**Background**

A consumer garden brand sells cordless tools that all run on one 18 V slide-in battery. Its customers want a short lawn without mowing it themselves. The brand needs a robotic lawn mower that works unattended inside a buried boundary wire and drives back to its charging station. It is made under contract and sold in DIY stores, 30,000 a year.

**Goals**

- Keep up to 1200 m² of lawn cut, on slopes up to 35%.
- Mow for 2 hours on a charge, at a mean draw of 33 W.
- Let the owner set any cutting height from 25 to 50 mm by hand.
- Notice contact with a tree or a child from any direction, and back off.
- Stop the blades within 2 seconds when STOP is pressed or the machine is lifted, even if the processor has hung.
- Let the owner clean off grass and change blades without opening anything sealed.

**Constraints**

- At most 600 x 460 x 300 mm, and 10 kg with its battery, so that one person can carry it.
- Safety to EN 50636-2-107. Splash protection IPX4. It stays outdoors from spring to autumn.
- The battery is fixed: 120 x 80 x 64 mm, 0.7 kg, 5.2 Ah, with slide rails and a thermistor contact.
- The charging station is fixed. The mower enters nose first and meets two pins 56 mm apart, 116 mm above the ground, which give 21 V and 2 A.
- Factory cost: €170 without battery and station.
- The maker is a plastics moulder with a hand assembly line. It has no two-colour press and no plastics welding.

**Design reasoning**

**What the lawn asks of the drives**

I size the drives at the 10 kg limit. On 35% the slope pulls back with 98 N x 0.33 = 32 N, and I add 10 N for rolling in grass. That is 42 N, or 42 x 0.095 / 2 = 2.0 N m at each 190 mm wheel. A 15 W brushless gearmotor of 139:1 gives 3.2 N m, with a 6 N m peak, at 30 rpm. The mower then runs at 0.30 m/s.

Gear friction and shorted windings alone might let a standing mower creep downhill. So each motor has a spring-closed brake of 0.04 N m on its tail, which opens only with power. Through the gears it holds 0.04 x 139 = 5.6 N m, and the slope asks for 32 x 0.095 / 2 = 1.5 N m at each wheel. The two brakes sit in the free room between the motors.

With a 180 mm cut it covers 0.18 x 0.30 x 3600 = 190 m² an hour. Round the clock, two hours of mowing and about three of charging give some 1850 m² a day before overlap. A 240 mm cut isn't needed, and it would bring the blade tips from about 90 mm to 60 mm inside the skirt's edge, where feet are.

**Two driven wheels and two casters**

Four driven wheels would climb better. Two more gearmotors at 0.8 kg each and two more wheels at about 0.4 kg bring the estimated 8.6 kg to 10.7 kg, even without casters. They are also among the dearest bought parts. So two rear wheels drive and steer, and two casters carry the nose.

The cutter hangs between them, 169 mm ahead of the axle. A caster wheel sweeps a 55 mm radius and clears the blade shield's 98 mm radius by 3.7 mm.

**A body that gives way when touched**

A rigid hull could sense contact by motor current, but at rated torque it would push with 2 x 3.2 / 0.095 = 67 N. Instead the ASA shell and its PP skirts float about 8 mm on four close-wound springs with ball studs. Full stroke should take about 20 N, an estimate to be tested. Three magnets in the shell move over Hall sensors under the chassis cover, two at the nose and one at the tail.

**Keeping splash out**

The main and nose boards sit in a tub and cover of PP-GF30. Without a welder I screw the joint, which also lets the boards be serviced. A 4 mm sponge cord lies in a 2.8 mm groove, so it is squeezed by 30%, and twelve screws hold the rim.

The tub's floor is high, 94.5 mm above the ground, so that the cutter can rise beneath it. It dips to 62 mm only under the gearmotors. A membrane vent evens out the pressure.

**Wheel load past the gearbox**

With the wheel on the gearbox shaft, the full 98 N on one wheel would act 32.5 mm outside the gearbox face. Instead a 12 mm stainless spindle runs in two 6001 bearings in a carrier of its own. With a third of that, 33 N, also pushing sideways at the tyre on a cross slope, the inner bearing takes (98 x 14 + 33 x 95) / 12 = 375 N and the outer about 475 N. Their static rating is about 2.3 kN.

Flats take torque from the gearbox, and a 4 mm cross pin passes it to the wheel. The carrier is PBT-GF30, because nylon takes up water and would loosen the bearing seats.

**One dial for the cutting height**

Raising the whole chassis would mean moving all four wheels together. I move only the cutter, about 1.1 kg. Its motor stands in a cup with a thread on the outside; keys stop the cup from turning, and a dial turns the nut.

A single start of 7.5 mm pitch would need over five turns for 40 mm. Six starts give a 45 mm lead, so 320° covers 20 to 60 mm and one scale shows it. So steep a thread may run back: the weight returns 1.1 x 9.81 x 45 / 2π = 77 N mm. The nut rests on the guide's rim, where friction of 0.2 at 40 mm radius gives 86 N mm, and the thread and the drum's O-ring add more.

The 50 W motor drives the disc directly at 3400 rpm, which saves a belt and its bearings. This makes a tall stack of disc, motor, drum and dial, but it fits under 300 mm. An EPDM bellows closes the gap to the tub. Three thin blades swing on their screws and can fold back from a stone; each pulls outward with only about 22 N.

**STOP and lift without software**

The STOP bar sits on a lever that pivots 28 mm ahead of it. A press of 8 to 17 N at the bar's middle moves it 5 mm. The same movement frees the lid over dial and keypad, so whoever opens the lid also stops the mower.

A magnet in the lever works two Hall sensors, each with a comparator set by resistors. One halts the timers that run the motor bridges, the other opens the motors' supply, and either brakes the blade.

When the nose is lifted, each caster drops 10 mm and its magnet leaves a sensor inside the sealed tub. One caster may hang in a hollow, so only both together brake the blades, again through comparators.

Other lifts are seen by a tilt sensor, which the processor reads. A watchdog circuit on the main board brakes the blades once that sensor hasn't been read for 0.5 s.

**Battery, station and leads**

The pack slides in from the tail, with 18 mm for fingers on each side at the mouth. Behind the nose ports two bronze leaves each span 7 to 46 mm from the centreline, so the station's pins at 28 mm may be met well off centre.

The blade motor's lead has a loop for the height travel. Leads between tub and cover are long enough to lift the cover and unplug them.

**Tooling for 30,000 a year**

This volume pays for injection moulds on all housings and for dies on blades and contacts. Without a two-colour press, the tyre is moulded round the finished wheel in a second mould, and ten teeth on the rim lock it. Pins and stems are headed from wire.

**Building and servicing**

Drives, casters, switch, handle and charging contacts go into the tub first, then bellows, guide and the finished cutter unit, then the boards. Cover, console, dial and lid close it from above. Shield, disc and wheels follow, and the body snaps onto its posts.

To clean the mower, the owner takes out the pack, removes one clip and the hatch pin, and lifts the body off. Blades are changed from below, with a screwdriver through shield and disc to lock it.

**Check against the brief**

- 1200 m²: met on gross area, about 1.5 times a day. Even coverage is to be tested.
- 35% slope: torque met, 2.0 of 3.2 N m. If one wheel alone pushes in a turn, it needs 4.0, which only the 6 N m peak covers. Grip on wet grass is to be tested. Standing, the brakes hold 5.6 N m at each wheel, where 1.5 is needed.
- Two hours: met at 33 W, for 94 Wh lasts 2.8 hours, or 2.5 if some 4 W for the wheel brakes come on top. The draw itself, with the wheel brakes held open, is to be tested.
- Cutting height: met, 20 to 60 mm.
- Contact: to be tested. In the worst shifted and turned pose I expect only about 1.4 mm between skirt and tyre. At the tail the skirt ends 72 to 101 mm above the ground and can pass over a child's foot, so there it is missed. The skirt needs a flap there that reaches down to meet the foot and swings only outward, so that a hand still gets to the handle; how low it can hang without dragging where a slope begins is to be tested.
- Blade stop: about 0.0004 kg m² x 356 rad/s / 0.14 N m = 1 s, to be tested. A lift by the tail or by one side leaves at least one caster loaded at first. Only the tilt sensor sees it, through the processor. If the processor hangs, the watchdog brakes the blades, lifted or not, and they stand after 0.5 + 1 = 1.5 s.
- Blade change: met. Cleaning: met from below. To clean under the body, the owner must open the battery's hatch, which has a gasket, so there it is missed. The skirt's tail must move back until it lifts past the closed hatch, with the main switch off; how far is to be worked out.
- Size: met, 541 x 410 x 263 mm. That leaves 59 mm for moving the skirt's tail back.
- Mass: estimated at 8.6 kg, to be weighed.
- IPX4 and EN 50636-2-107: to be tested.
- Battery and station: met by the shoe's rails and, for pins 28 mm out and 116 mm up, by leaves that span 7 to 46 mm and 109 to 123 mm. The leaves lie about 17 mm inside the nose ports, so the pins' length has to be asked of the buyer.
- Volume and the maker's limits: met by moulds, dies, screwed joints and the second tyre mould.
- Cost: not costed. The parts list has to be priced against €170 before release. Unpowered casters, the direct blade drive and two like gearmotors serve it; the wheel brakes add to it.
- Heat: the blade motor sits in a plastic cup inside the sealed chassis, so the processor must cut its load at 100 °C. How much load it carries on a hot day before that is to be tested.
- Boundary wire and the way home: two coils on the nose board are to sense the wire. Both are to be tested on a lawn.
- Outdoors from spring to autumn: ASA suits the shell, but other plastics in the sun, such as the PP skirts and wheel faces, the acetal catch and the PC lid and hatch, need UV-stable grades, which the parts list doesn't name yet.

Neither the tail's flap nor its move back is in the model below yet. I hold back its release until both are.

design.py (build123d, millimetres) builds the pieces and their assembly, and ends with product, the parts list, where each made piece names the folder of its shop programs. Its other words: bodies: what moves as one, the first standing still; joins: how the copies of a body hold; joints: a tree, each at 0 in the pose drawn; after: joints that move first; holds_by: the pair that keeps a setting, or hand, or load; lifted: off the floor for this move; stops: copies that meet at the end of a range; loops: pins that close a linkage; couples: gears, screws, belts and cables; rolls: how it runs on the floor; springs: their two ends; cables: drawn only; order: each copy with the way it comes from, and how far; show: about six seconds of the product at work; along: threaded on before the wire is fixed; yearly: how many are made in a year; spec: the ratings, loads, sizes and flows of such a product; drives: what moves each axis; tools: tool points with their payload; unit: two parts of one bought reducer or screw. Part 1 of 3:

FILE: design.py
"""Robotic lawn mower: a floating shell on a sealed chassis, two driven wheels, two casters and a three-blade disc."""

from functools import cache
from itertools import accumulate
from math import asin, atan2, cos, degrees, prod, radians, sin, tan

from build123d import *


WALL, HULL_WALL = 2.5, 3  # small pieces; tub, deck and skirt

# Shell and skirt, right half, in stations from nose to tail
SHELL_WALL, SHELL_LIP, SHELL_GAP, SHELL_LOW, SKIRT_LOW = 3, 5, 1.2, 107.1, 21.1
SHELL_CREST, SHELL_CROWN = [(-375, 163), (-260, 209), (-150, 234), (-20, 243), (138, 230)], 0.001
SHELL_ROWS = [  # console opening, shoulder crease, lower edge, swell of the flank
    ((-268, 0), (-376, 0), (-378.5, 0, 154), 0),
    ((-267, 35), (-373, 55), (-375.5, 55.5, 152.5), 0),
    ((-261.5, 65), (-365, 98), (-367.5, 99, 149.5), 0),
    ((-254, 83), (-360, 112), (-362, 115.5, 148), 0),
    ((-247, 91), (-344, 119), (-345, 131, 128), 0.5),
    ((-240, 96), (-328, 124), (-329, 144, 110), 1),
    ((-232, 99), (-312, 128), (-316, 149, 107), 1),
    ((-218, 101), (-283, 133), (-284, 155, 112), 1.5),
    ((-205, 102), (-262, 136), (-263, 158, 116), 1.5),
    ((-165, 104), (-197, 140), (-195, 164, 126), 2),
    ((-118, 104), (-135, 141), (-130, 170, 135), 2),
    ((-100, 103.5), (-112, 141), (-106, 176, 140), 2),
    ((-85, 103), (-92, 141), (-90, 181, 153), 3),
    ((-60, 102), (-64, 140.5), (-66, 186, 174), 5.5),
    ((-35, 100.5), (-36, 139.5), (-38, 189, 190), 7.5),
    ((-5, 98.5), (-3, 136.5), (-3, 190, 196), 8.5),
    ((28, 95.5), (45, 128), (48, 188.5, 197), 8.5),
    ((48, 93), (80, 119.5), (86, 185, 196), 7.5),
    ((60, 90), (98, 114), (104, 179, 197), 6.5),
    ((67, 86), (112, 108.5), (115, 165, 201), 4.5),
    ((72, 80), (123, 103.5), (124.5, 135, 209), 1.5),
    ((76, 71), (130, 100), (132.5, 103, 213.5), 0),
    ((80, 50), (133, 78), (135.5, 78.5, 217), 0),
    ((83, 0), (138, 0), (140.5, 0, 222), 0),
]
SKIRT_CORNERS = (2, 7, 8, 10, 11, 12, 13, 15, 21, 22)
SKIRT_ROWS = [  # foot of the upper wall, shoulder of the ledge, lower edge, depth of the label panel, height of the hidden rim
    ((-377.5, 0, 104), (-378.5, 0, 90), (-381, 0, 22), 0, 0),
    ((-374.5, 55, 104), (-375.5, 55, 90), (-378.5, 57, 22), 0, 0),
    ((-367, 98, 104), (-368.5, 99, 90), (-371.5, 101, 22), 0, 0),
    ((-360.5, 114, 101), (-363, 121, 87), (-364.5, 123, 22), 0, 0),
    ((-344, 130.5, 99), (-349, 139, 85), (-350, 141, 21), 0, 12),
    ((-327.5, 142, 98), (-331, 151, 83), (-331.5, 153, 21), 0, 38),
    ((-315, 147, 98), (-317, 157, 83), (-317, 159, 21), 0, 50),
    ((-279, 154, 98), (-277, 166, 87), (-258, 172, 21), 0, 56),
    ((-270, 155, 100), (-270, 162, 92), (-251, 173.5, 21), 7, 58),
    ((-197, 162, 109), (-198, 169, 102), (-190, 181, 21), 8, 64),
    ((-127, 171, 122), (-125, 180, 115), (-126, 189.5, 21), 8, 62),
    ((-104, 184, 124), (-101, 196, 116), (-104, 198.5, 21), 0, 56),
    ((-86, 190, 129), (-84, 198.5, 123), (-79, 201, 21), 0, 26),
    ((-58, 194.5, 142.5), (-56, 201, 138), (-48, 203, 75), 0, 0),
    ((-30, 196, 156.5), (-29, 202.5, 152), (-20, 204, 89), 0, 0),
    ((2, 197, 169.5), (2, 203.5, 165), (8, 205, 102), 0, 0),
    ((50, 195.5, 170), (50, 203, 165), (52, 204.5, 101), 0, 0),
    ((84, 187, 171), (87, 201, 163), (88, 202.5, 101), 0, 0),
    ((102, 180, 171), (109, 194, 162), (110, 195.5, 101), 0, 0),
    ((115, 165, 171), (124, 175, 162), (125.5, 176, 101), 0, 0),
    ((123.5, 134, 171), (134, 138, 162), (135.5, 138, 100), 0, 0),
    ((130.5, 101, 171), (140.5, 101, 162), (142.5, 101, 97), 0, 0),
    ((136.5, 79, 106), (146, 80, 94), (146.5, 80, 72), 0, 0),
    ((141, 0, 106), (150, 0, 94), (150.5, 0, 72), 0, 0),
]
SKIRT_SEAM = ((-294, 0, 112), (1, 0, 0.24))  # a point and the normal of the seam between nose skirt and skirt
NOSE_TABS, SKIRT_TABS, TAB_T = {1: 1, 6: 5}, {8: 0, 10: 0, 18: 7, 20: 7}, 4  # station: drop under the rim
ARCH_X, ARCH_R, ARCH_SILL = -1, 106, [(-106, 119.5), (-86, 126.5), (-58, 144.5), (2, 171.5), (72, 172.5)]
NOTCH_HALF, NOTCH_Z = 86, 108
PORT_Y, PORT_Z, PORT_SIZE = 28, 116, (34, 24)
BUMPER_HALF, BUMPER_Z, BUMPER_NOSE, BUMPER_SCREW_Y = 96, (24, 60), -390, 34
FLOAT, SHELL_GATE = 8, (5.5, 2.4)

# Chassis
TUB_PLAN, TUB_CORNER, TUB_DRAFT = [(-338, 84), (-302, 120), (104, 120)], 14, 1.5
RIM_Z, RIM_WIDTH, FLOOR_Z, SUMP_Z, SUMP_X = 134, 7.5, 94.5, 62, (-44, 60)
CORD, GROOVE_DEPTH = 4, 2.8
RIM_SCREWS, EAR_R, EAR_ROOT = [(-348.5, 60), (-255, 130.5), (-160, 130.5), (-60, 130.5), (60, 130.5), (114.5, 86)], 6, 14
DECK_Z, COVER_TOP, SPINE_X, SPINE_HALF = 142, 211.5, (-230, -2), 63
BAY_X, BAY_HALF, BAY_Z, BAY_PLATE_X, BAY_PLATE_HALF, BAY_LIP = (-1.5, 121.2), 58, (136.5, 209), (116, 119.4), 69.8, 2
HANDLE_Z, HANDLE_SCREWS, HANDLE_X, GRIP_X, GRIP_Z = 82, [(76, 55), (94, 55)], 68, (95, 113), (52, 68)
SWITCH_AT, VENT_AT, LEAD_HOLE = (42, -60), (42, 60), (-40, 0)
SWITCH_HOLE, SWITCH_PANEL, SWITCH_SEAL = (12.9, 19.4), 1.2, 0.8  # the cut-out of a 21 x 15 snap-in rocker for a panel of 2, gasket included
CONTACT_X, CONTACT_WALL = -338.6, 5
TERMINAL_SCREW, TERMINAL_WINDOW, TERMINAL_SEAL, TERMINAL_GAP = 33, (30, 10), (80, 20, 2), 1.4  # where the shoe's and the holder's tabs pass a sealed wall
BIG_PILOT, BIG_BOSS, SMALL_PILOT, SMALL_BOSS = 3.3, 8.4, 2.3, 6
CABLE_FORKS = [(-200, 77), (-130, 82)]
RING_CORD, RING_SEAT = 1.5, 1.15  # the O-rings round screws that pass a sealed wall, and the depth of their seats

# Shell posts
POSTS = [(-292, 70, DECK_Z), (86, 100, 172)]
POST_SPRING, POST_SPIGOT, POST_GRIP, BALL_D, BALL_RISE, SOCKET_D = (14, 26), 11, 0.3, 10, 36, 16
CUP_WALL, BUTTRESS_PLAN = 2, [(103, 87), (106, 93), (106, 96), (81, 96)]  # the buttresses stop the shell's rear cups, so that it cannot turn into a tyre
BUMP_AT = [(-302, -22, DECK_Z), (-302, 22, DECK_Z), (60, 108, POSTS[1][2])]  # the sensor in the tail feels a blow that turns the shell about its nose
BUMP_DROP = 8  # of a sensor's board under the face that its magnet floats over
POST_TILT = round(degrees(asin(FLOAT / (BALL_RISE - POST_SPRING[1] / 2))), 1)

# Wheel drive: sizes along the axle count from the middle of the mower
AXLE_Z, WHEEL_R, TYRE_R, RIM_R, FACE_R, WHEEL_Y, LUGS, SPOKES = 95, 95, 87, 81.5, 78, (146, 177), 20, 3
SPOKE_TURN, SPOKE_TIP, SPOKE_ROOT, SPOKE_RISE = -62, 27, 29, 7.5
MOTOR_D, MOTOR_Y, GEARBOX_Y, GEAR_RATIO = 42, 28, 73, 139
BRAKE_D, BRAKE_Y = 28, 8  # the spring-closed brake on the motor's tail
PAD_Y, CARRIER_FLANGE, CARRIER_SCREW, GEARBOX_PCD = 129, 4, (33, 17), 40
SPINDLE_D, BEARING_D, BEARING_W, BEARING_Y, SEAL_Y, HUB_Y, WEB_Y = 12, 28, 8, (131.5, 143.5), 153, (159, 177.5), 170
SPINDLE_Y, DRIVE_FLATS, PILOT_Y, BEARING_SEAT = (121, HUB_Y[1] - 0.1), 8, 131, BEARING_D - 0.08
DRIVE_PIN, DRIVE_PIN_Y, WHEEL_THREAD, FACE_LUGS = (4, 30), 162, (5, 0.8, 8.5), 6

# Casters
CASTER_AT, CASTER_R, CASTER_W, TRAIL, CASTER_DROP = (-300, 86), 35, 26, 20, 10
STEM_D, STEM_Z, FORK_TOP, BUSH_Z, TOWER_TOP = 8, (72, 119), 84, (85.6, 106), 126.5
AXLE_D, FORK_HALF, BUSH_SCREW, HALL_SCREW = 6, 18, 24, 15

# Cutter: heights of what slides count from the blades, those of guide, nut and drum from the ground
CUT_X, CUT_HEIGHT, CUT_RANGE, CUT_R = -169, 40, (20, 60), 90
BLADE_SIZE, BLADE_PIVOT_R, BLADES, DISC_R, SHIELD_R = (35, 18, 0.6), 66, 3, 78, 98
HUB_Z, HUB_SCREW_R, SHAFT_D, SEAL_SEAT, LOCK_AT = (8.5, 14.5, 23), 14.5, 8, 16, (-61, 0)
CUP_R, CUP_Z, CUP_SCREW_R, BLADE_MOTOR_Z, BLADE_MOTOR_D, LEAD_Z = 35, (23.7, 141), 20, (35.5, 97.5), 52, 84
THREAD_LEAD, THREAD_STARTS, THREAD_DEPTH, THREAD_FROM, KEY_W = 45, 6, 3, 90, 6
GUIDE_Z, GUIDE_SCREW_R, GUIDE_SCREWS, GUIDE_LUG, NUT_TOP, NUT_SCREW_R, DRUM_TOP, DRUM_HUB_D = (98.7, 148), 65, 6, 5.5, 160, 48, 205.5, 22
DIAL_SWING = 360 * (CUT_RANGE[1] - CUT_RANGE[0]) / THREAD_LEAD
COLLAR_R, COLLAR_Z, TIE_SIZE, BEAD_R, BEAD_D, BEAD_GROOVE, GUIDE_R = 34.2, (CUP_Z[0] + 0.5, CUP_Z[0] + 6.5), (3.6, 1.2), 57, 3, (4.2, 1.2), 60

# Console, lid and STOP bar
LID_PLAN, LID_CORNER = [(-250, 0), (-240, 86), (-110, 91), (60, 80), (69, 0)], 24
LID_CREST, LID_CROWN, LID_WALL, LID_HUMP = [(-250, 231), (-170, 248.5), (-60, 257), (69, 254)], 0.0012, 2.4, 3
SEAT, LEDGE = [(-250, 218), (-90, 237.5), (69, 242.5)], [(-268, 190), (-90, 217.5), (86, 221)]
HINGE_AT, HINGE_Y, LID_NOTCH = (-254.5, 219), (19, 35, 48), (33, 247)
WELL_Z, PEDESTAL_Z, PANEL_Z, PANEL_X, PANEL_HALF, PEDESTAL_END = 218, 226, 243, (-88, 8), 47.5, 54
CONSOLE_SCREWS, DRAINS, NOTCH_X = [(-213, 43), (-22, 55)], [(-110, 72), (30, 64)], -62
DIAL_R, DIAL_TOP, DIAL_SEAT_Z, TICKS = 43, 243, 232, 9
LCD_X, LCD_SIZE, KEY_D, FILM_T = -48, (30, 54), 8.4, 0.125
PANE_T, PANE_LAP, PILL, KEY_TRAVEL, KEY_SEAT = 1, 3, (5, 0.6), 0.25, (11, 0.8)
KEYS = [(x, y) for x in (-21, -9) for y in range(-30, 31, 15)] + [(x, y) for x in (-60, -47, -34) for y in (-38, 38)]
STOP_X, STOP_HALF, STOP_Z = (20, 48), 50, (244.5, 262.5)
STOP_PIVOT, STOP_SWING, STOP_SPRING_AT, STOP_SCREW, STOP_MAGNET = (-8, 246), 7, (38, 26), (34, 42), (10, 5, 233)
ARM_Y, HOOK_X, HOOK_Z, TONGUE_Y, BARB = (52.4, 55.4), (-11.4, -5), (224.5, 228.5), (57.4, 59.6), 1.8
STOP_SPRING = (9, 0.7, STOP_Z[0] - WALL - PEDESTAL_Z)  # outside, wire, fitted length
RAIN_AT, RAIN_Z = [(-68, -93), (-56, -93)], 221

# Battery and hatch
PACK_X, PACK_HALF, PACK_Z = (14, 134), 40, (138.5, 192, 202)
TERMINAL_Y, TERMINAL_Z, LATCH_X = (-10, 0, 10), 197, 93
HATCH_X, HATCH_HALF, HATCH_Z, HATCH_HINGE, HATCH_LUG_Z = 124, 66, (114, 213.5), (125.25, -73), (146, 190)
TRAY_X, TRAY_Y, TRAY_BEVEL = 142, (-52, 59.7), (6, 11)
CATCH_X, CATCH_Y, CATCH_Z, CATCH_HEIGHT, HATCH_SWING = (146, 150), (50, 62), 158, 50, 100
CATCH_PIVOT, CATCH_HUB, CATCH_LUG, CATCH_HOOK, CATCH_SWING = (138, 68.3), 20, 4, 1.8, 6.5
CATCH_SPRING, CATCH_SPRING_Y = (5, 0.5, 9), 52.5  # outside, wire, fitted length
KNUCKLE_R, KNUCKLE_H, LUG_H, HATCH_GASKET_T, GASKET_LAND = 3.7, 8, 10, 4, (-0.8, 3.7)

# Boards
BOARD_T = 1.6
MAIN_AT, MAIN_SIZE, MAIN_HOLES = (-66, 0, 108), (80, 204), [(x, y) for x in (-35, 14) for y in (-96, -43, 43, 96)]
NOSE_AT, NOSE_SIZE, NOSE_HOLES = (-322, 0, 106), (22, 150), [(0, y) for y in (-56, 0, 56)]
DISPLAY_AT, DISPLAY_SIZE, DISPLAY_HOLES = (-40, 0, 233.4), (88, 87), [(x, y) for x in (-39, 39) for y in (-39, 39)]
HALL_SIZE, HALL_PLUG = (38, 16), (0, -4.5)
MAIN_PLUGS = {"left motor": (-33, -68), "blade motor": (-33, -14), "right motor": (-33, 68), "battery": (33, -70), "charge": (33, 78), "nose": (33, 52), "display": (33, 0), "tail bump": (33, 89)}
NOSE_PLUGS = {"left lift": (6, -45), "left bump": (6, -31), "main": (6, 15), "right bump": (6, 31), "right lift": (6, 45)}
DISPLAY_PLUGS = {"main": (0, 0), "stop": (30, 0), "rain": (-22, 28)}


def both(places):
    """Each place and its twin on the other side of the mower."""
    return [(x, s * y, *rest) for x, y, *rest in places for s in ((-1, 1) if y else (1,))]


def around(r, count, start=0, x=0):
    return [(x + r * cos(radians(start + 360 * k / count)), r * sin(radians(start + 360 * k / count))) for k in range(count)]


def facing(point, way):
    return Location(Plane(origin=point, z_dir=way))


def polygon(points, r=0):
    face = Face(Wire.make_polygon([(*p, 0) for p in points]))
    face = face if face.normal_at().Z > 0 else Face(Wire.make_polygon([(*p, 0) for p in points[::-1]]))
    return face.fillet_2d(r, face.vertices()) if r else face


def oblong(x0, x1, y0, y1, r=0):
    return polygon([(x0, y0), (x1, y0), (x1, y1), (x0, y1)], r)


def grown(face, by):
    face = Face(face.outer_wire().offset_2d(by)) if by else face
    return face if face.normal_at().Z > 0 else -face


def drafted(face, z0, z1, draft=1):
    """A prism that has this outline at z0 and narrows toward z1."""
    height = abs(z1 - z0)
    solid = Solid.extrude_taper(face, (0, 0, height), draft) if draft else Solid.extrude(face, (0, 0, height))
    return Pos(0, 0, z0) * (solid if z1 > z0 else solid.mirror(Plane.XY))


def slab(x0, x1, y0, y1, z0, z1):
    return Pos(min(x0, x1), min(y0, y1), min(z0, z1)) * Solid.make_box(abs(x1 - x0), abs(y1 - y0), abs(z1 - z0))


def peg(x, y, z0, z1, d, draft=0.6):
    """A round boss or hole that has the diameter d at z0 and narrows toward z1."""
    height, base = abs(z1 - z0), Plane((x, y, z0), x_dir=(1, 0, 0), z_dir=(0, 0, z1 - z0))
    return Solid.make_cone(d / 2, d / 2 - height * tan(radians(draft)), height, base) if draft else Solid.make_cylinder(d / 2, height, base)


def rod(a, b, d):
    way = Vector(b) - Vector(a)
    return Solid.make_cylinder(d / 2, way.length, Plane(a, z_dir=way))


def section(points, r=0):
    """A half section (radius, height) that stands ready to be revolved about z."""
    return Plane.XZ * polygon(points, r)


def across(points, y0, y1):
    """An (x, z) outline drawn out from y0 to y1."""
    return Solid.extrude(Pos(0, y0, 0) * section(points), (0, y1 - y0, 0))


def under_arc(points, drop=0, reach=400):
    """All that lies under the arc through three (x, z) points."""
    arc = Edge.make_three_point_arc(*((x, -reach, z - drop) for x, z in points))
    circle = Edge.make_circle(arc.radius, Plane(arc.arc_center, x_dir=(0, 0, -1), z_dir=(0, 1, 0)))
    return Solid.extrude(Face(Wire([circle])), (0, 2 * reach, 0))


ALONG_X = Location(Plane.YZ)  # an outline in (y, z), drawn out along x
CUT = Mode.SUBTRACT


def curve(points, x):
    """The height at x of the smooth curve through the points."""
    return sum(z * prod((x - b) / (a - b) for b, _ in points if b != a) for a, z in points)


def flipped(p):
    return Vector(p.X, -p.Y, p.Z)


def outward(ring, i):
    """The level direction that points out of a half ring at station i."""
    before = ring[i - 1] if i else flipped(ring[1])
    after = ring[i + 1] if i + 1 < len(ring) else flipped(ring[-2])
    way = (ring[i] - before).normalized() + (after - ring[i]).normalized()
    return Vector(-way.Y, way.X, 0).normalized()


def sunk(rings, wall):
    """The rings, listed from the middle outward, moved by one wall into the surface that they span."""
    moved = []
    for k, ring in enumerate(rings):
        row, moved_row = [flipped(ring[1]), *ring, flipped(ring[-2])], []
        for i, p in enumerate(ring):
            across = [(rings[j][i] - p) * (j - k) for j in (k - 1, k + 1) if 0 <= j < len(rings)]
            normals = [along.cross(a).normalized() for a in across for along in (p - row[i], row[i + 2] - p)]
            a, b, c = (sum((n * n.dot(e) for n in normals), e * (0.02 * len(normals))) for e in (Vector(1, 0, 0), Vector(0, 1, 0), Vector(0, 0, 1)))
            total = sum(normals, Vector()) * (-1.02 * wall)
            moved_row.append(p + (b.cross(c) * total.X + c.cross(a) * total.Y + a.cross(b) * total.Z) / a.dot(b.cross(c)))
        moved.append(moved_row)
    return moved


def skin(bands, guide, corners=()):
    """A solid lofted through bands of half rings, mirrored about y = 0 and creased at the corner stations.
    It closes on itself, or its first and last rings are flat and are capped. The guide ring spaces the stations."""
    last = len(guide) - 1
    ends = corners or (0, last)
    runs = [range(s * a, s * (b + 1), s) for a, b in zip(ends, ends[1:]) for s in (1, -1)]
    if corners:
        runs += [range(-ends[0], ends[0] + 1), range(ends[-1], 2 * last - ends[-1] + 1)]

    def points(ring, run):
        return [ring[i] if 0 <= i <= last else flipped(ring[-i if i < 0 else 2 * last - i]) for i in run]

    def edge(ring, run):
        spots, through = points(guide, run), points(ring, run)
        places = [0, *accumulate((b - a).length for a, b in zip(spots, spots[1:]))]
        across = None if corners else [Vector(0, (through[j].Y - through[i].Y) / (places[j] - places[i]), 0) for i, j in ((0, 1), (-2, -1))]
        return Edge.make_spline(through, across, parameters=places, scale=False)

    faces = [face for band in bands for run in runs for face in Shell.make_loft([Wire([edge(ring, run)]) for ring in band], len(band) == 2).faces()]
    if bands[0][0] != bands[-1][-1]:
        faces += [Face(Wire([edge(ring, run) for run in runs])) for ring in (bands[0][0], bands[-1][-1])]
    return Solid(Shell(faces)).fix()


def pairs(*rings):
    return [list(pair) for pair in zip(rings, rings[1:])]


def walled(outer, inner):
    """The bands of a wall: along the outer face, over the rim and back along the inner face."""
    return [*outer, [outer[-1][-1], inner[-1][-1]], *(band[::-1] for band in inner[::-1])]


def shell_top(x, y):
    return Vector(x, y, curve(SHELL_CREST, x) - SHELL_CROWN * y * y)


@cache
def shell_bands():
    """Outer bands, inner bands and guide ring of the red shell."""
    top = [[shell_top(*(o + (c - o) * k / 3 for o, c in zip(opening, crease))) for opening, crease, _, _ in SHELL_ROWS] for k in range(4)]
    edge = [Vector(row[2]) for row in SHELL_ROWS]
    lip = [p - outward(top[0], i) * 0.8 - Vector(0, 0, SHELL_LIP) for i, p in enumerate(top[0])]
    step = [p + outward(top[3], i) * 1.1 - Vector(0, 0, 2.2) for i, p in enumerate(top[3])]
    proud = [a - b for a, b in zip(step, sunk([step, edge], 1)[0])]
    flank = [[a + (b - a) * t + n * (row[3] * share) for a, b, n, row in zip(step, edge, proud, SHELL_ROWS)] for t, share in ((0.4, 1), (0.8, 0.8))]
    inside = sunk([lip, *top, *flank, edge], SHELL_WALL)
    inner_lip = [p + outward(top[0], i) * 2 for i, p in enumerate(lip)]
    inner_step = [p + (q - r) for p, q, r in zip(step, inside[4], top[3])]
    plain_step, *plain_flank = sunk([step, *flank, edge], SHELL_WALL)
    inner_flank = [[p + (q - r) * share for p, q, r in zip(ring, inner_step, plain_step)] for ring, share in zip(plain_flank, (0.6, 0.2, 0))]
    outer = [[lip, top[0]], top, [top[3], step], [step, *flank, edge]]
    inner = [[inner_lip, inside[1]], inside[1:5], [inside[4], inner_step], [inner_step, *inner_flank]]
    return outer, inner, [(a + b + c) / 3 for a, b, c in zip(top[0], top[3], edge)]


@cache
def shell_skin():
    outer, inner, guide = shell_bands()
    return skin([*walled(outer, inner), [inner[0][0], outer[0][0]]], guide)


@cache
def skirt_bands():
    """Outer bands, inner bands and guide ring of the black skirt. Its rim runs up inside the shell."""
    step, _, _, edge = shell_bands()[1][-1]
    foot, shoulder, bottom = ([Vector(row[k]) for row in SKIRT_ROWS] for k in range(3))
    tuck = [p - outward(edge, i) * SHELL_GAP - Vector(0, 0, 3) for i, p in enumerate(edge)]
    rim = []
    for i, (a, b, row) in enumerate(zip(edge, step, SKIRT_ROWS)):
        rim.append(a + (b - a) * (row[4] / (b.Z - a.Z)) - outward(edge, i) * (SHELL_GAP + 0.4))
    lip = [b + (s - b) * (5 / (s.Z - b.Z)) + outward(bottom, i) * (row[3] / 20) for i, (s, b, row) in enumerate(zip(shoulder, bottom, SKIRT_ROWS))]
    panel = [b + (s - b) * (15 / (s.Z - b.Z)) - outward(bottom, i) * (0.8 * row[3]) for i, (s, b, row) in enumerate(zip(shoulder, bottom, SKIRT_ROWS))]
    rings = [rim, tuck, foot, shoulder, panel, lip, bottom]
    inside = sunk(rings, HULL_WALL)
    return pairs(*rings), pairs(*inside), shoulder


@cache
def skirt_skin():
    outer, inner, guide = skirt_bands()
    return skin([*walled(outer, inner), [inner[0][0], outer[0][0]]], guide, SKIRT_CORNERS)


def under_shell(x, y):
    """The height of the middle of the shell's wall."""
    return sum(p.Z for p, _ in shell_skin().find_intersection_points(Axis((x, y, 0), (0, 0, 1)))[-2:]) / 2


def skirt_tab(station, drop):
    """The place of a screw tab inside the skirt: its top, with x toward the wall."""
    rim, tuck, foot = (band[0][station] for band in skirt_bands()[1][:3])
    z = skirt_bands()[0][0][0][station].Z - drop if drop else rim.Z + 1.4
    a, b = (rim, tuck) if z > tuck.Z else (tuck, foot)
    wall, way = a + (b - a) * ((z - 1.2 - a.Z) / (b.Z - a.Z)), outward(skirt_bands()[1][0][0], station)
    return Plane(Vector(wall.X, wall.Y, z) - way * 10, x_dir=way, z_dir=(0, 0, 1))


def tabs(stations):
    planes = [skirt_tab(*item) for item in stations.items()]
    return planes + [Plane(flipped(p.origin), x_dir=flipped(p.x_dir), z_dir=(0, 0, 1)) for p in planes if p.origin.Y > 1]


def hanging(x, y, z, d, draft=-0.6, short=0):
    """A boss or its hollow, which has the diameter d at z and ends in the shell's wall, or short of its middle."""
    top = under_shell(x, y)
    slope = Vector(under_shell(x - 2, y) - under_shell(x + 2, y), under_shell(x, y - 2) - under_shell(x, y + 2), 4)
    return peg(x, y, z, top + 12, d, draft).split(Plane((x, y, top - short), z_dir=slope), Keep.BOTTOM)


def shell_gates():
    return [(x, z + 0.1, way) for (x, _, z), way in ((SHELL_ROWS[0][2], -1), (SHELL_ROWS[-1][2], 1))]


def make_shell():
    with BuildPart() as shell:
        add(shell_skin().split(Plane.XY.offset(SHELL_LOW)))
        bosses, bores = [], []
        for x, y, z in (tab.origin for tab in tabs(NOSE_TABS | SKIRT_TABS)):
            bosses.append(hanging(x, y, z, BIG_BOSS - 0.6))
            bores.append(peg(x, y, z, under_shell(x, y) - 1.8, BIG_PILOT + 0.1, 0.5))
        for x, y, z in both(POSTS):  # cups for the post sockets
            bosses.append(hanging(x, y, z + BALL_RISE - 3, SOCKET_D + 2 * CUP_WALL))
            bores += [peg(x, y, z + BALL_RISE - 3, z + BALL_RISE + 3, SOCKET_D, 0), hanging(x, y, z + BALL_RISE + 3, SOCKET_D - 2, 0.6, 2)]
        for x, y, z in BUMP_AT:  # stalks for the bump magnets
            bosses.append(hanging(x, y, z + 4, 11))
            bores += [peg(x, y, z + 4, z + 8, 8.1, 0), hanging(x, y, z + 8, 7.2, 0.6, 2)]
        add(bosses)
        add(bores, mode=CUT)
        add([slab(x, x - 1.5 * way, -SHELL_GATE[0] / 2, SHELL_GATE[0] / 2, z, z + SHELL_GATE[1]) for x, z, way in shell_gates()])  # lands where the gates are cut off
    return shell.part


def arch_window(side):
    """The window over a wheel, which widens outward for its slide."""
    outline = polygon([*ARCH_SILL, (ARCH_SILL[-1][0], 230), (ARCH_SILL[0][0], 230)]) & Face(Wire.make_circle(ARCH_R, Plane((ARCH_X, AXLE_Z, 0))))
    prism = Plane.XZ * drafted(grown(outline.faces()[0], 0.7), -240, -170, 1)
    return prism if side > 0 else prism.mirror(Plane.XZ)


def hatch_notch():
    return drafted(oblong(100, 200, -NOTCH_HALF - 3.5, NOTCH_HALF + 3.5, 6), 240, NOTCH_Z, 1.5)


def nose_openings():
    """The charging ports and the screw holes of the bumper."""
    w, h = PORT_SIZE
    ports = [ALONG_X * drafted(oblong(y - w / 2 - 1, y + w / 2 + 1, PORT_Z - h / 2 - 1, PORT_Z + h / 2 + 1, 5), -430, -366, 1) for y in (-PORT_Y, PORT_Y)]
    return ports + [rod((-430, y, sum(BUMPER_Z) / 2), (-366, y, sum(BUMPER_Z) / 2), 3.2) for y in (-BUMPER_SCREW_Y, BUMPER_SCREW_Y)]


def tab_outline():
    return polygon([(-5.5, -5), (11.2, -6), (11.2, 6), (-5.5, 5)], 1.5)


def skirt_part(keep, stations, openings):
    seam = Plane(SKIRT_SEAM[0], z_dir=SKIRT_SEAM[1]).offset(0.2 if keep == Keep.TOP else -0.2)
    with BuildPart() as skirt:
        add(skirt_skin().split(seam, keep))
        split(bisect_by=Plane.XY.offset(SKIRT_LOW))
        add(openings, mode=CUT)
        add([tab * drafted(tab_outline(), 0, -TAB_T, 0) for tab in tabs(stations)])
        add([tab * across([(7.2, -1), (10.6, -1), (10.4, drop), (7.4, drop)], -5.8, 5.8) for station, drop in stations.items() if drop for tab in tabs({station: drop})])
        add([tab * peg(0, 0, 1, -TAB_T - 1, 4.5, 0) for tab in tabs(stations)], mode=CUT)
    return skirt.part


def make_skirt():
    return skirt_part(Keep.TOP, SKIRT_TABS, [arch_window(1), arch_window(-1), hatch_notch()])


def make_nose_skirt():
    return skirt_part(Keep.BOTTOM, NOSE_TABS, nose_openings())


@cache
def nose_wall():
    """Point and normal of the nose's outer and inner face at a bumper screw."""
    hits = skirt_skin().find_intersection_points(Axis((-450, BUMPER_SCREW_Y, sum(BUMPER_Z) / 2), (1, 0, 0)))
    return sorted(hits, key=lambda hit: hit[0].X)[:2]


def nose_drum(nose):
    """An upright drum with the curve of the nose, whose front lies at x = nose."""
    return peg(nose + 540, 0, 0, 100, 1080, 0)


def make_bumper():
    low, high = BUMPER_Z
    outline = polygon([(-BUMPER_HALF, low), (BUMPER_HALF, low), (BUMPER_HALF - 12, high), (40, high), (32, high - 7), (-32, high - 7), (-40, high), (12 - BUMPER_HALF, high)], 4)
    seat = nose_wall()[0][0].X - 0.15
    with BuildPart() as bumper:
        add(ALONG_X * drafted(outline, -368, -394, 3))
        add(nose_drum(BUMPER_NOSE), mode=Mode.INTERSECT)
        add(ALONG_X * drafted(grown(outline, -2.2), -368, -394, 3) & nose_drum(BUMPER_NOSE + 2.2), mode=CUT)
        add(nose_drum(-381.6), mode=CUT)
        for y in (-BUMPER_SCREW_Y, BUMPER_SCREW_Y):
            add(ALONG_X * peg(y, (low + high) / 2, seat - 8.4, seat, SMALL_BOSS + 0.2))
            add(ALONG_X * peg(y, (low + high) / 2, seat, seat - 7.5, SMALL_PILOT, 0), mode=CUT)
    return bumper.part


def make_ball_stud():
    """Stands on its post's spring: z = 0 is the spring's top."""
    rise, grip = BALL_RISE - POST_SPRING[1], (POST_SPIGOT + POST_GRIP) / 2
    with BuildPart() as stud:
        revolve(section([(0, 0), (3, -0.2), (3.3, -7), (4.9, -7), (grip, -6), (grip, 0), (7.5, 0), (7.5, 2), (3.8, 2.2), (3, 3.5), (3, rise), (0, rise)]), Axis.Z)
        with Locations((0, 0, rise)):
            Sphere(BALL_D / 2)
        add(peg(0, 0, -1, rise + 1.6, 3.2, 1), mode=CUT)
    return stud.part


def make_socket():
    """Snaps over a ball whose centre is the origin."""
    with BuildPart() as socket:
        revolve(section([(6.2, -4), (SOCKET_D / 2 + 0.3, -4), (SOCKET_D / 2 + 0.3, 2), (7.4, 3), (6.6, 3), (5.2, 5.2), (2.8, 6.8), (0, 7.2), (0, 0), (4.4, 0), (4.4, -2.8)]), Axis.Z)
        Sphere(BALL_D / 2 + 0.05, mode=CUT)
    return socket.part


def tub_plan(by=0):
    return grown(polygon([*TUB_PLAN, *((x, -y) for x, y in TUB_PLAN[::-1])], TUB_CORNER), by)


def tub_body(wall):
    """The tub's outside, or with a wall its room: a shallow floor with a sump for the drives."""
    (front, back), floor, sump = SUMP_X, FLOOR_Z + wall, SUMP_Z + wall
    side = [(-400, floor), (front - 2 + wall, floor), (front + wall, sump), (back - wall, sump), (back + 2 - wall, floor), (200, floor), (200, 200), (-400, 200)]
    return drafted(tub_plan(-wall), RIM_Z, SUMP_Z, TUB_DRAFT) & across(side, -150, 150)


def drive_place(side):
    """Turns a piece of the drive, drawn along z, onto the axle."""
    return Location((0, 0, AXLE_Z), (-90 * side, 0, 0))


def carrier_screws():
    return [(a * CARRIER_SCREW[0], b * CARRIER_SCREW[1]) for a in (-1, 1) for b in (-1, 1)]


def drive_bore():
    return Solid.revolve(section([(0, 113), (25.6, 113), (25.7, PAD_Y - 3.4), (27.5, PAD_Y - 3.4), (27.5, PAD_Y - 0.6), (28, PAD_Y), (0, PAD_Y)]), 360, Axis.Z)


def terminal_holes(z, x0, x1):
    """The window for the tabs and the two screw holes in a sealed wall."""
    w, h = TERMINAL_WINDOW
    return [slab(x0, x1, -w / 2, w / 2, z - h / 2, z + h / 2), *(rod((x0, s * TERMINAL_SCREW, z), (x1, s * TERMINAL_SCREW, z), 3.2) for s in (-1, 1))]


def contact_holes():
    return terminal_holes(PORT_Z, CONTACT_X - 1, CONTACT_X + CONTACT_WALL + 2)


def board_bosses():
    return [(at[0] + x, y, at[2]) for at, holes in ((MAIN_AT, MAIN_HOLES), (NOSE_AT, NOSE_HOLES)) for x, y in holes]


def caster_screws():
    return [(x + s * HALL_SCREW, y) for x, y in both([CASTER_AT]) for s in (-1, 1)]


def bush_screws():
    return [(x, y + s * BUSH_SCREW) for x, y in both([CASTER_AT]) for s in (-1, 1)]


def guide_screws(x=0):
    """They squeeze the bellows' bead. The lead's slot lies midway between two of them."""
    return around(GUIDE_SCREW_R, GUIDE_SCREWS, 180 / GUIDE_SCREWS, x)


def rim_ears():
    """The places of the rim's screws, with x toward the wall."""
    return [Location((x, y, 0), (0, 0, 0 if x < TUB_PLAN[0][0] else 180 if x > TUB_PLAN[-1][0] else -90 if y > 0 else 90)) for x, y in both(RIM_SCREWS)]


def ear_outline():
    """A broad ear that runs into the rim."""
    return polygon([(-EAR_R, -7.5), (4.5, -EAR_ROOT), (4.5, EAR_ROOT), (-EAR_R, 7.5)], 1)


def terminal_seal_outline(z=0):
    w, h, _ = TERMINAL_SEAL
    return oblong(-w / 2, w / 2, z - h / 2, z + h / 2, 3)


def make_tub():
    floor_top, socket_z = FLOOR_Z + HULL_WALL, BUSH_Z[0] + 3
    with BuildPart() as tub:
        add(tub_body(0))
        # rim with the cord's groove, and the cover's screw bosses
        add([drafted(tub_plan(RIM_WIDTH), RIM_Z, RIM_Z - 5), drafted(tub_plan(RIM_WIDTH - 0.09), RIM_Z - 5, RIM_Z - 6.3, 81)])
        gusset = drafted(oblong(2, 13, -1.5, 1.5), RIM_Z, RIM_Z - 22, 0.6) & across([(2, RIM_Z), (2, RIM_Z - 12), (11.5, RIM_Z - 22), (13, RIM_Z - 22), (13, RIM_Z)], -5, 5)
        add([ear * solid for ear in rim_ears() for solid in (drafted(ear_outline(), RIM_Z, RIM_Z - 3.5), peg(0, 0, RIM_Z, RIM_Z - 13, BIG_BOSS), gusset)])
        # pads for the drives and the charging contacts
        for side in (-1, 1):
            add([drive_place(side) * peg(x, y, 117, PAD_Y, d) for x, y, d in [(0, 0, 60), *((x, y, BIG_BOSS) for x, y in carrier_screws())]])
        add(ALONG_X * drafted(grown(terminal_seal_outline(PORT_Z), 0.8), TUB_PLAN[0][0] + 2, CONTACT_X))
        add(tub_body(HULL_WALL), mode=CUT)
        add(drafted(tub_plan(5.3), RIM_Z, RIM_Z - GROOVE_DEPTH, 0) - drafted(tub_plan(0.2), RIM_Z, RIM_Z - GROOVE_DEPTH, 0), mode=CUT)
        add([drafted(oblong(-336.4, CONTACT_X + CONTACT_WALL + 0.2, y - 4, y + 4), floor_top - 1, PORT_Z + 4, 0.55) for y in (-TERMINAL_SCREW, TERMINAL_SCREW)])
        add(peg(CUT_X, 0, FLOOR_Z + 1, FLOOR_Z - BEAD_GROOVE[1], 2 * GUIDE_R + 3, 20))
        # caster towers, with bosses for the bush below and the Hall board above
        for x, y in both([CASTER_AT]):
            add([peg(x, y, FLOOR_Z, TOWER_TOP, 19.4), peg(x, y, FLOOR_Z, socket_z, 19.4)])
        add([peg(x, y, FLOOR_Z, TOWER_TOP + 2, SMALL_BOSS + 0.8) for x, y in caster_screws()] + [peg(x, y, FLOOR_Z + 1, socket_z, SMALL_BOSS + 0.4) for x, y in bush_screws()])
        # bosses for guide, boards and handle, and the floor's ribs
        add([peg(x, y, FLOOR_Z, z, BIG_BOSS) for x, y in guide_screws(CUT_X) for z in (GUIDE_Z[0], FLOOR_Z - 9)])
        add([peg(x, y, FLOOR_Z + 1, z, SMALL_BOSS + 0.4) for x, y, z in board_bosses()])
        add([peg(x, y, FLOOR_Z + 1, HANDLE_Z, BIG_BOSS) for x, y in both(HANDLE_SCREWS)])
        add([drafted(oblong(-282, -48, y - 1, y + 1), floor_top - 1, floor_top + 6) for y in (-76, 76)])
        add([drafted(oblong(x - 1, x + 1, -117.5, 117.5), floor_top - 1, floor_top + 5) for x in (-270, -243)])
        add([drafted(oblong(SUMP_X[0] + 1.2, SUMP_X[1] - 1.2, y - 1, y + 1), SUMP_Z + 1, SUMP_Z + 8) for y in (-90, -30, 30, 90)])
        add([drafted(oblong(x - 4, x + 4, y + s * 10 - 1.2, y + s * 10 + 1.2), floor_top - 1, RIM_Z - 4) for x, y in CABLE_FORKS for s in (-1, 1)])
        # openings
        holes = [peg(CUT_X, 0, FLOOR_Z - 2, floor_top + 1, 106, 0), peg(*VENT_AT, SUMP_Z - 1, SUMP_Z + 4, 12.2, 0), *contact_holes()]
        holes += [Pos(CUT_X, 0, 0) * ring(2 * BEAD_R - BEAD_GROOVE[0], 2 * BEAD_R + BEAD_GROOVE[0], BEAD_GROOVE[1], floor_top - BEAD_GROOVE[1])]
        cut_out = Pos(*SWITCH_AT) * oblong(-SWITCH_HOLE[0] / 2, SWITCH_HOLE[0] / 2, -SWITCH_HOLE[1] / 2, SWITCH_HOLE[1] / 2)
        holes += [drafted(cut_out, SUMP_Z - 1, SUMP_Z + 2, 0), drafted(grown(cut_out, 4), SUMP_Z + HULL_WALL, SUMP_Z + SWITCH_PANEL, 45)]
        holes += [drive_place(side) * drive_bore() for side in (-1, 1)]
        holes += [drive_place(side) * peg(x, y, PAD_Y, PAD_Y - 10.4, BIG_PILOT, 0) for side in (-1, 1) for x, y in carrier_screws()]
        holes += [peg(x, y, RIM_Z, RIM_Z - 11.5, BIG_PILOT, 0) for x, y in both(RIM_SCREWS)]
        holes += [peg(x, y, socket_z, TOWER_TOP - WALL, 14.3, 0.55) for x, y in both([CASTER_AT])]
        holes += [peg(x, y, TOWER_TOP + 2, TOWER_TOP - 6, SMALL_PILOT, 0) for x, y in caster_screws()] + [peg(x, y, FLOOR_Z, TOWER_TOP - 8, 3.6) for x, y in caster_screws()]
        holes += [peg(x, y, socket_z, FLOOR_Z + 1, SMALL_PILOT, 0) for x, y in bush_screws()]
        holes += [peg(x, y, GUIDE_Z[0], FLOOR_Z - 7.3, BIG_PILOT, 0) for x, y in guide_screws(CUT_X)]
        holes += [peg(x, y, z, floor_top - 0.3, SMALL_PILOT, 0) for x, y, z in board_bosses()]
        holes += [peg(x, y, HANDLE_Z, FLOOR_Z, BIG_PILOT, 0) for x, y in both(HANDLE_SCREWS)]
        add(holes, mode=CUT)
    return tub.part


def make_rim_seal():
    path = Pos(0, 0, RIM_Z - GROOVE_DEPTH / 2) * tub_plan(2.75).outer_wire()
    with BuildPart() as seal:
        add(Solid.sweep(Face(Wire.make_circle(CORD / 2, Plane(path @ 0, z_dir=path % 0))), path))
    return seal.part


def bay_mouth(by=0):
    return grown(oblong(-BAY_HALF, BAY_HALF, *BAY_Z, 4), by)


def bay_room():
    """The battery's tunnel, with room for a finger on each side of the pack. It widens toward the hatch."""
    return ALONG_X * drafted(bay_mouth(), BAY_X[1], BAY_X[0], 0.55)


def bay_holes():
    return terminal_holes(TERMINAL_Z, BAY_X[0] - 5, BAY_X[0] + 1)


def hinge_lug():
    """The outline of the hatch's two lugs, with their web to the face plate."""
    (x, y), face = HATCH_HINGE, BAY_PLATE_X[1]
    return polygon([(face - 2.5, y + 8), (face - 2.5, y + 3.6), (x - 1.4, y - 2.4), (x + 0.4, y + 1.5), (face + 1.4, y + 6), (face - 0.5, y + 8)])


def between_lugs():
    return slab(BAY_PLATE_X[1], 200, HATCH_HINGE[1] - 6, -BAY_HALF - 5, HATCH_LUG_Z[0] + LUG_H, HATCH_LUG_Z[1] - LUG_H)


def buttresses(wall):
    """The outside of the two stops beside the battery's tunnel, or with a wall their room.
    Each curves round its post's cup, one stroke away, and leaves room for the driver at the rim's last screw."""
    (x, y, z), sweep = POSTS[1], SOCKET_D + 2 * (CUP_WALL + FLOAT)
    plan = polygon([*BUTTRESS_PLAN, *((BUTTRESS_PLAN[k][0], BAY_HALF + 0.3) for k in (-1, 0))])
    right = drafted(grown(plan, -wall), RIM_Z, COVER_TOP - wall, 0.6) - peg(x, y, COVER_TOP, z - wall, sweep + 2 * wall)
    return [right, right.mirror(Plane.XZ)]


def make_cover():
    top_in, deck_in, (front, mouth), (back, face) = COVER_TOP - WALL, DECK_Z - HULL_WALL, BAY_X, BAY_PLATE_X
    rear_posts, (tail_x, tail_y, tail_z) = both(POSTS[1:]), BUMP_AT[-1]
    plate, tower = oblong(back, face + 1, -BAY_PLATE_HALF, BAY_PLATE_HALF), oblong(tail_x - 23, tail_x + 23, tail_y - 28, tail_y + 11.8, 4)
    with BuildPart() as cover:
        add([drafted(tub_plan(RIM_WIDTH), RIM_Z, RIM_Z + WALL), drafted(tub_plan(), RIM_Z, DECK_Z, 3)])
        ribs = [drafted(oblong(-5.5, 12, y - 1.1, y + 1.1), RIM_Z, DECK_Z) & across([(-6, RIM_Z), (-6, RIM_Z + 3.5), (3, DECK_Z), (12, DECK_Z), (12, RIM_Z)], -9, 9) for y in (-6, 6)]
        add([ear * solid for ear in rim_ears() for solid in (drafted(ear_outline(), RIM_Z, RIM_Z + WALL), *ribs)])
        # spine over the cutter, and battery tunnel with its face plate, sealing lip and hinge lugs; the plate's edge stops the hatch's heel
        add(drafted(oblong(*SPINE_X, -SPINE_HALF, SPINE_HALF, 12), RIM_Z, COVER_TOP, 0.7))
        add(drafted(oblong(front - 20, face - 1, -BAY_HALF - 3, BAY_HALF + 3), RIM_Z, COVER_TOP, 0.6))
        add([drafted(plate, RIM_Z, z, 0.55) & slab(0, face, -99, 99, 0, 300) for z in (COVER_TOP, RIM_Z - 7)])
        add(ALONG_X * drafted(bay_mouth(BAY_LIP), face, mouth, 0))
        add([peg(*HATCH_HINGE, *HATCH_LUG_Z, 7.2, 0.55), drafted(hinge_lug(), *HATCH_LUG_Z, 0.55)])
        # pedestals of the rear posts, the shell's stops, and the tower of the tail's bump sensor
        add([*(peg(x, y, RIM_Z, z, 30, 4) for x, y, z in rear_posts), *buttresses(0), drafted(tower, RIM_Z, tail_z, 0.6)])
        # the room inside
        room = drafted(tub_plan(-HULL_WALL), RIM_Z, deck_in, 3) - drafted(oblong(front - 3.2, 200, -BAY_HALF - 2.8, BAY_HALF + 2.8), deck_in, RIM_Z - 1, 1)
        spine = [drafted(oblong(x, SPINE_X[1] - WALL + 0.6, -half, half, r), RIM_Z, top_in, 0.7) for x, half, r in ((SPINE_X[0] + WALL, SPINE_HALF - WALL, 9.5), (front - 20, BAY_HALF + 0.5, 2))]
        add([room, *spine, *(peg(x, y, RIM_Z, z - WALL, 25, 4) for x, y, z in rear_posts), *buttresses(WALL), drafted(grown(tower, -WALL), RIM_Z, tail_z - HULL_WALL, 0.6), bay_room(), between_lugs(), *bay_holes()], mode=CUT)
        # spigots for the posts, collar and end stop for the drum, bosses and ribs
        add([peg(x, y, z - 1, z + 7, POST_SPIGOT + POST_GRIP, 0.55) for x, y, z in both(POSTS)])
        add([peg(CUT_X, 0, COVER_TOP, PEDESTAL_Z - WALL, 30.4), peg(CUT_X, 0, COVER_TOP, DRUM_TOP + 0.4, 28)])
        add(drafted(polygon([(CUT_X + r * cos(radians(a)), r * sin(radians(a))) for r, a in ((26, 176), (38, 176), (38, 184), (26, 184))]), top_in + 1, DRUM_TOP + 0.4, 0.6))
        add([peg(x, y, COVER_TOP - 1, z, BIG_BOSS) for x, y in both(CONSOLE_SCREWS) for z in (WELL_Z - WALL, COVER_TOP - 9)])
        add([peg(x + s * HALL_SCREW, y, z - 1, z - BUMP_DROP, SMALL_BOSS + 0.2) for x, y, z in BUMP_AT for s in (-1, 1)])
        add([drafted(oblong(-290, tail_x - 24, y - 1, y + 1), deck_in + 1, RIM_Z + 0.5) for y in (-92, 92)])
        skid = [(front, BAY_Z[0] - 1), (back, BAY_Z[0] - 1), (back, BAY_Z[0]), (back - 6, PACK_Z[0]), (front, PACK_Z[0])]
        add([across(skid, y - 1, y + 1) for y in (-25, 25)])  # the pack rests on these
        holes = [peg(x, y, RIM_Z, RIM_Z + 4, 4.5, 0) for x, y in both(RIM_SCREWS)]
        holes += [peg(x, y, z - HULL_WALL - 1, z + 5, 6.6, 1) for x, y, z in both(POSTS)]
        holes += [peg(CUT_X, 0, DRUM_TOP, PEDESTAL_Z, DRUM_HUB_D + 0.6, 0), peg(CUT_X, 0, PEDESTAL_Z, PEDESTAL_Z - WALL - 3.2, DRUM_HUB_D + 4, 0), peg(*LEAD_HOLE, top_in - 1, COVER_TOP + 1, 16, 0)]
        holes += [peg(x, y, WELL_Z, COVER_TOP - 7.3, BIG_PILOT, 0) for x, y in both(CONSOLE_SCREWS)]
        holes += [peg(x + s * HALL_SCREW, y, z - BUMP_DROP, z - 1, SMALL_PILOT, 0) for x, y, z in BUMP_AT for s in (-1, 1)]
        holes += [peg(*HATCH_HINGE, *HATCH_LUG_Z, PIN_D + 0.1, 0)]
        add(holes, mode=CUT)
    return cover.part


GRIP_PARTING = GRIP_Z[0] + 7

def make_handle():
    """A grip, round underneath and with room for the fingers on all sides, between two hollow arms."""
    (front, back), (low, top), half = GRIP_X, GRIP_Z, HANDLE_SCREWS[0][1]
    arms = [oblong(HANDLE_X, back, s * (half - 9), s * (half + 9), 4) for s in (-1, 1)]
    grip, trough = oblong(front, back, -half, half), drafted(oblong(front + WALL, back - WALL, -half - 5, half + 5), top, low + WALL)
    with BuildPart() as handle:
        add([drafted(grip, GRIP_PARTING, z) for z in (low, top)])
        fillet(handle.edges().filter_by(Axis.Y).group_by(Axis.Z)[0], 6)
        add(trough.fillet(3.5, trough.edges().filter_by(Axis.Y).group_by(Axis.Z)[0]), mode=CUT)
        fillet(handle.edges().filter_by(Axis.Y).group_by(Axis.Z)[-1], 1)
        add([drafted(arm, GRIP_PARTING, z) for arm in arms for z in (low, HANDLE_Z)])
        add([drafted(grown(arm, -WALL), low, HANDLE_Z - 3) for arm in arms], mode=CUT)
        add([*(peg(x, y, HANDLE_Z - 4, HANDLE_Z, 4.5, 0) for x, y in both(HANDLE_SCREWS)), *(peg((front + back) / 2, y, low, low + 3, 4, 0) for y in (-30, 0, 30))], mode=CUT)
    return handle.part


CONTACT_T, CONTACT_W, CONTACT_R, CONTACT_Y, CONTACT_FRONT, CONTACT_GIVE = 0.5, 14, 1.5, (7, 46), -360, 7
CONTACT_TAB, CONTACT_LEG, CONTACT_HOLE = (4.8, 13), 31, (17, 3)  # a 4.8 x 0.5 tab for a flat receptacle; the hole anchors the leg
CONTACT_PLACES = [Location(Plane((CONTACT_FRONT + CONTACT_LEG, s * (CONTACT_Y[0] - CONTACT_T / 2), PORT_Z), x_dir=(-1, 0, 0), z_dir=(0, s, 0))) for s in (-1, 1)]


def make_charging_contact():
    """A leaf that a pin of the dock may meet anywhere in its port. Its leg lies on z = 0, from the tab's end."""
    (tab_w, tab), mid = CONTACT_TAB, CONTACT_T / 2
    with BuildPart() as contact:
        with BuildSketch(Plane.XZ):
            with BuildLine():
                FilletPolyline((0, mid), (CONTACT_LEG - mid, mid), (CONTACT_LEG - mid, mid + CONTACT_Y[1] - CONTACT_Y[0]), radius=CONTACT_R + mid)
            trace(line_width=CONTACT_T)
        extrude(amount=CONTACT_W / 2, both=True)
        add([drafted(polygon([(0, s * (tab_w / 2 - 0.8)), (0.8, s * tab_w / 2), (tab, s * tab_w / 2), (tab, s * CONTACT_W), (0, s * CONTACT_W)]), 0, CONTACT_T, 0) for s in (-1, 1)], mode=CUT)
        add(peg(CONTACT_HOLE[0], 0, 0, CONTACT_T, CONTACT_HOLE[1], 0), mode=CUT)
    return contact.part


def contact_leaves():
    return [place * make_charging_contact() for place in CONTACT_PLACES]


def holder_pilots():
    return [ALONG_X * peg(s * TERMINAL_SCREW, PORT_Z, CONTACT_X, CONTACT_X - 9, SMALL_PILOT + 0.1) for s in (-1, 1)]


def make_contact_holder():
    """Moulded round both leaves. Its slanted walls catch them before they yield."""
    back, (root, tip), half = CONTACT_X - TERMINAL_GAP, CONTACT_Y, TERMINAL_SEAL[1] / 2
    near, far = (CONTACT_FRONT + CONTACT_T + 0.7, root + 6), (CONTACT_FRONT + CONTACT_T + CONTACT_GIVE, tip)
    backing = [near, far, (far[0] + WALL, tip), (near[0] + WALL + 0.5, near[1] + WALL), (back - 1, near[1] + WALL), (back - 1, near[1])]
    with BuildPart() as holder:
        add([drafted(oblong(back - 3, back + 1, -tip, tip), PORT_Z, PORT_Z + way * half, 0.6) for way in (-1, 1)])
        add(ALONG_X * drafted(terminal_seal_outline(PORT_Z), back, back - 3, 0), mode=Mode.INTERSECT)
        for s in (-1, 1):
            outlines = [polygon([(x, s * y) for x, y in backing]), oblong(back - 10, back - 1, s * (root - 2), s * (root + 2))]
            add([drafted(outline, PORT_Z, PORT_Z + way * (half - 1), 0.6) for outline in outlines for way in (-1, 1)])
            add(ALONG_X * peg(s * TERMINAL_SCREW, PORT_Z, CONTACT_X, far[0] - 0.5, SMALL_BOSS, 0))
        add([*holder_pilots(), *contact_leaves()], mode=CUT)
    return holder.part


def terminal_gasket_holes():
    w, h = TERMINAL_WINDOW
    return oblong(-w / 2, w / 2, -h / 2, h / 2, 1), SMALL_BOSS + 0.4


def make_terminal_gasket():
    window, boss = terminal_gasket_holes()
    with BuildPart() as gasket:
        extrude(terminal_seal_outline() - window, TERMINAL_SEAL[2], dir=(0, 0, 1))
        with Locations((-TERMINAL_SCREW, 0), (TERMINAL_SCREW, 0)):
            Cylinder(boss / 2, 9, mode=CUT)
    return gasket.part


def make_battery_shoe():
    front, plate, (_, shoulder, top) = BAY_X[0], BAY_X[0] + TERMINAL_GAP, PACK_Z
    rails = [(-28, shoulder + 0.6), (-20.4, shoulder + 0.6), (-20.4, 196.6), (-24.4, 196.6), (-24.4, top + 0.4), (24.4, top + 0.4), (24.4, 196.6), (20.4, 196.6), (20.4, shoulder + 0.6), (28, shoulder + 0.6), (28, top + 4.4), (-28, top + 4.4)]
    with BuildPart() as shoe:
        add(ALONG_X * drafted(terminal_seal_outline(TERMINAL_Z), plate, plate + 3, 0))
        add(ALONG_X * drafted(polygon(rails), plate + 1, LATCH_X + 6, 0.55))
        add([ALONG_X * drafted(oblong(y - 2.6, y + 2.6, TERMINAL_Z - 6.6, top + 1.5), plate + 1, PACK_X[0]) for y in TERMINAL_Y])
        add([ALONG_X * peg(s * TERMINAL_SCREW, TERMINAL_Z, plate, x, SMALL_BOSS + 0.2) for s in (-1, 1) for x in (front, front + 9)])
        add([*terminal_rooms(), latch_window(), *(ALONG_X * peg(s * TERMINAL_SCREW, TERMINAL_Z, front, front + 7.5, SMALL_PILOT + 0.1) for s in (-1, 1))], mode=CUT)
        add(slab(LATCH_X, LATCH_X + 3, -11, 11, top + 0.5, BAY_Z[1] - 0.5))  # the latch's bar has no draft, and the tunnel's roof keeps it from lifting
    return shoe.part


def latch_window():
    return slab(PACK_X[0], LATCH_X, -11, 11, PACK_Z[2], PACK_Z[2] + 30)


TERMINAL_LENGTH, TERMINAL_REACH, TERMINAL_T, TERMINAL_HOLE = 44, 18, 0.8, (4.5, 1.8)
TERMINAL_PLACES = [Location((PACK_X[0] + TERMINAL_REACH - TERMINAL_LENGTH, y + TERMINAL_T / 2, TERMINAL_Z), (90, 0, 0)) for y in TERMINAL_Y]


def terminal_outline():
    """A blade with a 6.3 x 0.8 tab for a flat receptacle at x = 0, and a shoulder that anchors it in the shoe."""
    face = TERMINAL_LENGTH - TERMINAL_REACH
    half = [(0, 2.2), (1, 3.15), (face - 10, 3.15), (face - 10, 4.5), (face - 6, 4.5), (face - 6, 3.5), (TERMINAL_LENGTH - 2, 3.5), (TERMINAL_LENGTH, 2)]
    return [*((x, -y) for x, y in half), *half[::-1]]


def terminal_rooms():
    return [place * drafted(polygon(terminal_outline()), 0, TERMINAL_T, 0) for place in TERMINAL_PLACES]


def make_terminal_blade():
    with BuildPart() as blade:
        extrude(polygon(terminal_outline()), TERMINAL_T)
        with Locations((TERMINAL_HOLE[0], 0, 0)):
            Cylinder(TERMINAL_HOLE[1] / 2, 4, mode=CUT)
    return blade.part


def make_battery():
    (front, back), (low, shoulder, top) = PACK_X, PACK_Z
    with BuildPart() as pack:
        extrude(Pos(0, 0, low) * oblong(front, back, -PACK_HALF, PACK_HALF, 8), shoulder - low)
        chamfer(pack.edges().filter_by(Plane.XY), 3)
        add([slab(front, front + 86, -20, 20, shoulder - 3, top), slab(front, front + 86, -24, 24, 197, top)])
        add(across([(front + 86, shoulder - 1), (front + 86, top), (front + 96, top), (back - 5, shoulder + 2), (back - 5, shoulder - 1)], -20, 20))
        add(across([(LATCH_X - 7, top), (LATCH_X - 0.1, top), (LATCH_X - 0.1, top + 1.8), (LATCH_X - 2, top + 1.8)], -10, 10))  # the latch's nose
        add([slab(front, front + 20, y - TERMINAL_T / 2, y + TERMINAL_T / 2, TERMINAL_Z - 3.7, TERMINAL_Z + 3.7) for y in TERMINAL_Y], mode=CUT)
    return pack.part


def bay_gasket_outlines():
    return [bay_mouth(by) for by in GASKET_LAND[::-1]]


def make_hatch_gasket():
    outer, inner = bay_gasket_outlines()
    with BuildPart() as gasket:
        extrude(outer - inner, HATCH_GASKET_T, dir=(0, 0, 1))
    return gasket.part


def hatch_pin_holes():
    return [peg(*HATCH_HINGE, z, z + way * 80, 3.2, 0) for z, way in zip(HATCH_LUG_Z, (-1, 1))]


def tray(wall):
    """The hatch's hollow for the end of the pack, bevelled on top and toward the hinge."""
    (left, right), (side, roof), low, high = TRAY_Y, TRAY_BEVEL, BAY_Z[0] - GASKET_LAND[0] - WALL, BAY_Z[1] + GASKET_LAND[0] + WALL
    rim = oblong(left + wall, right - wall, low + wall, high - wall, 7 - wall)
    face = oblong(left + side + 0.9 * wall, right - 1.5 - wall, low + 0.4 + wall, high - roof - 0.5 * wall, 7 - wall)
    return ALONG_X * Solid.make_loft([Pos(0, 0, x) * outline.outer_wire() for outline, x in ((rim, HATCH_X + WALL - wall), (face, TRAY_X - wall))], True)


def catch_pin_holes():
    """The pin's knurl holds it; a tighter hole would craze the PC."""
    return [peg(*CATCH_PIVOT, CATCH_Z, CATCH_Z + way * 80, PIN_D - 0.02, 0) for way in (-1, 1)]
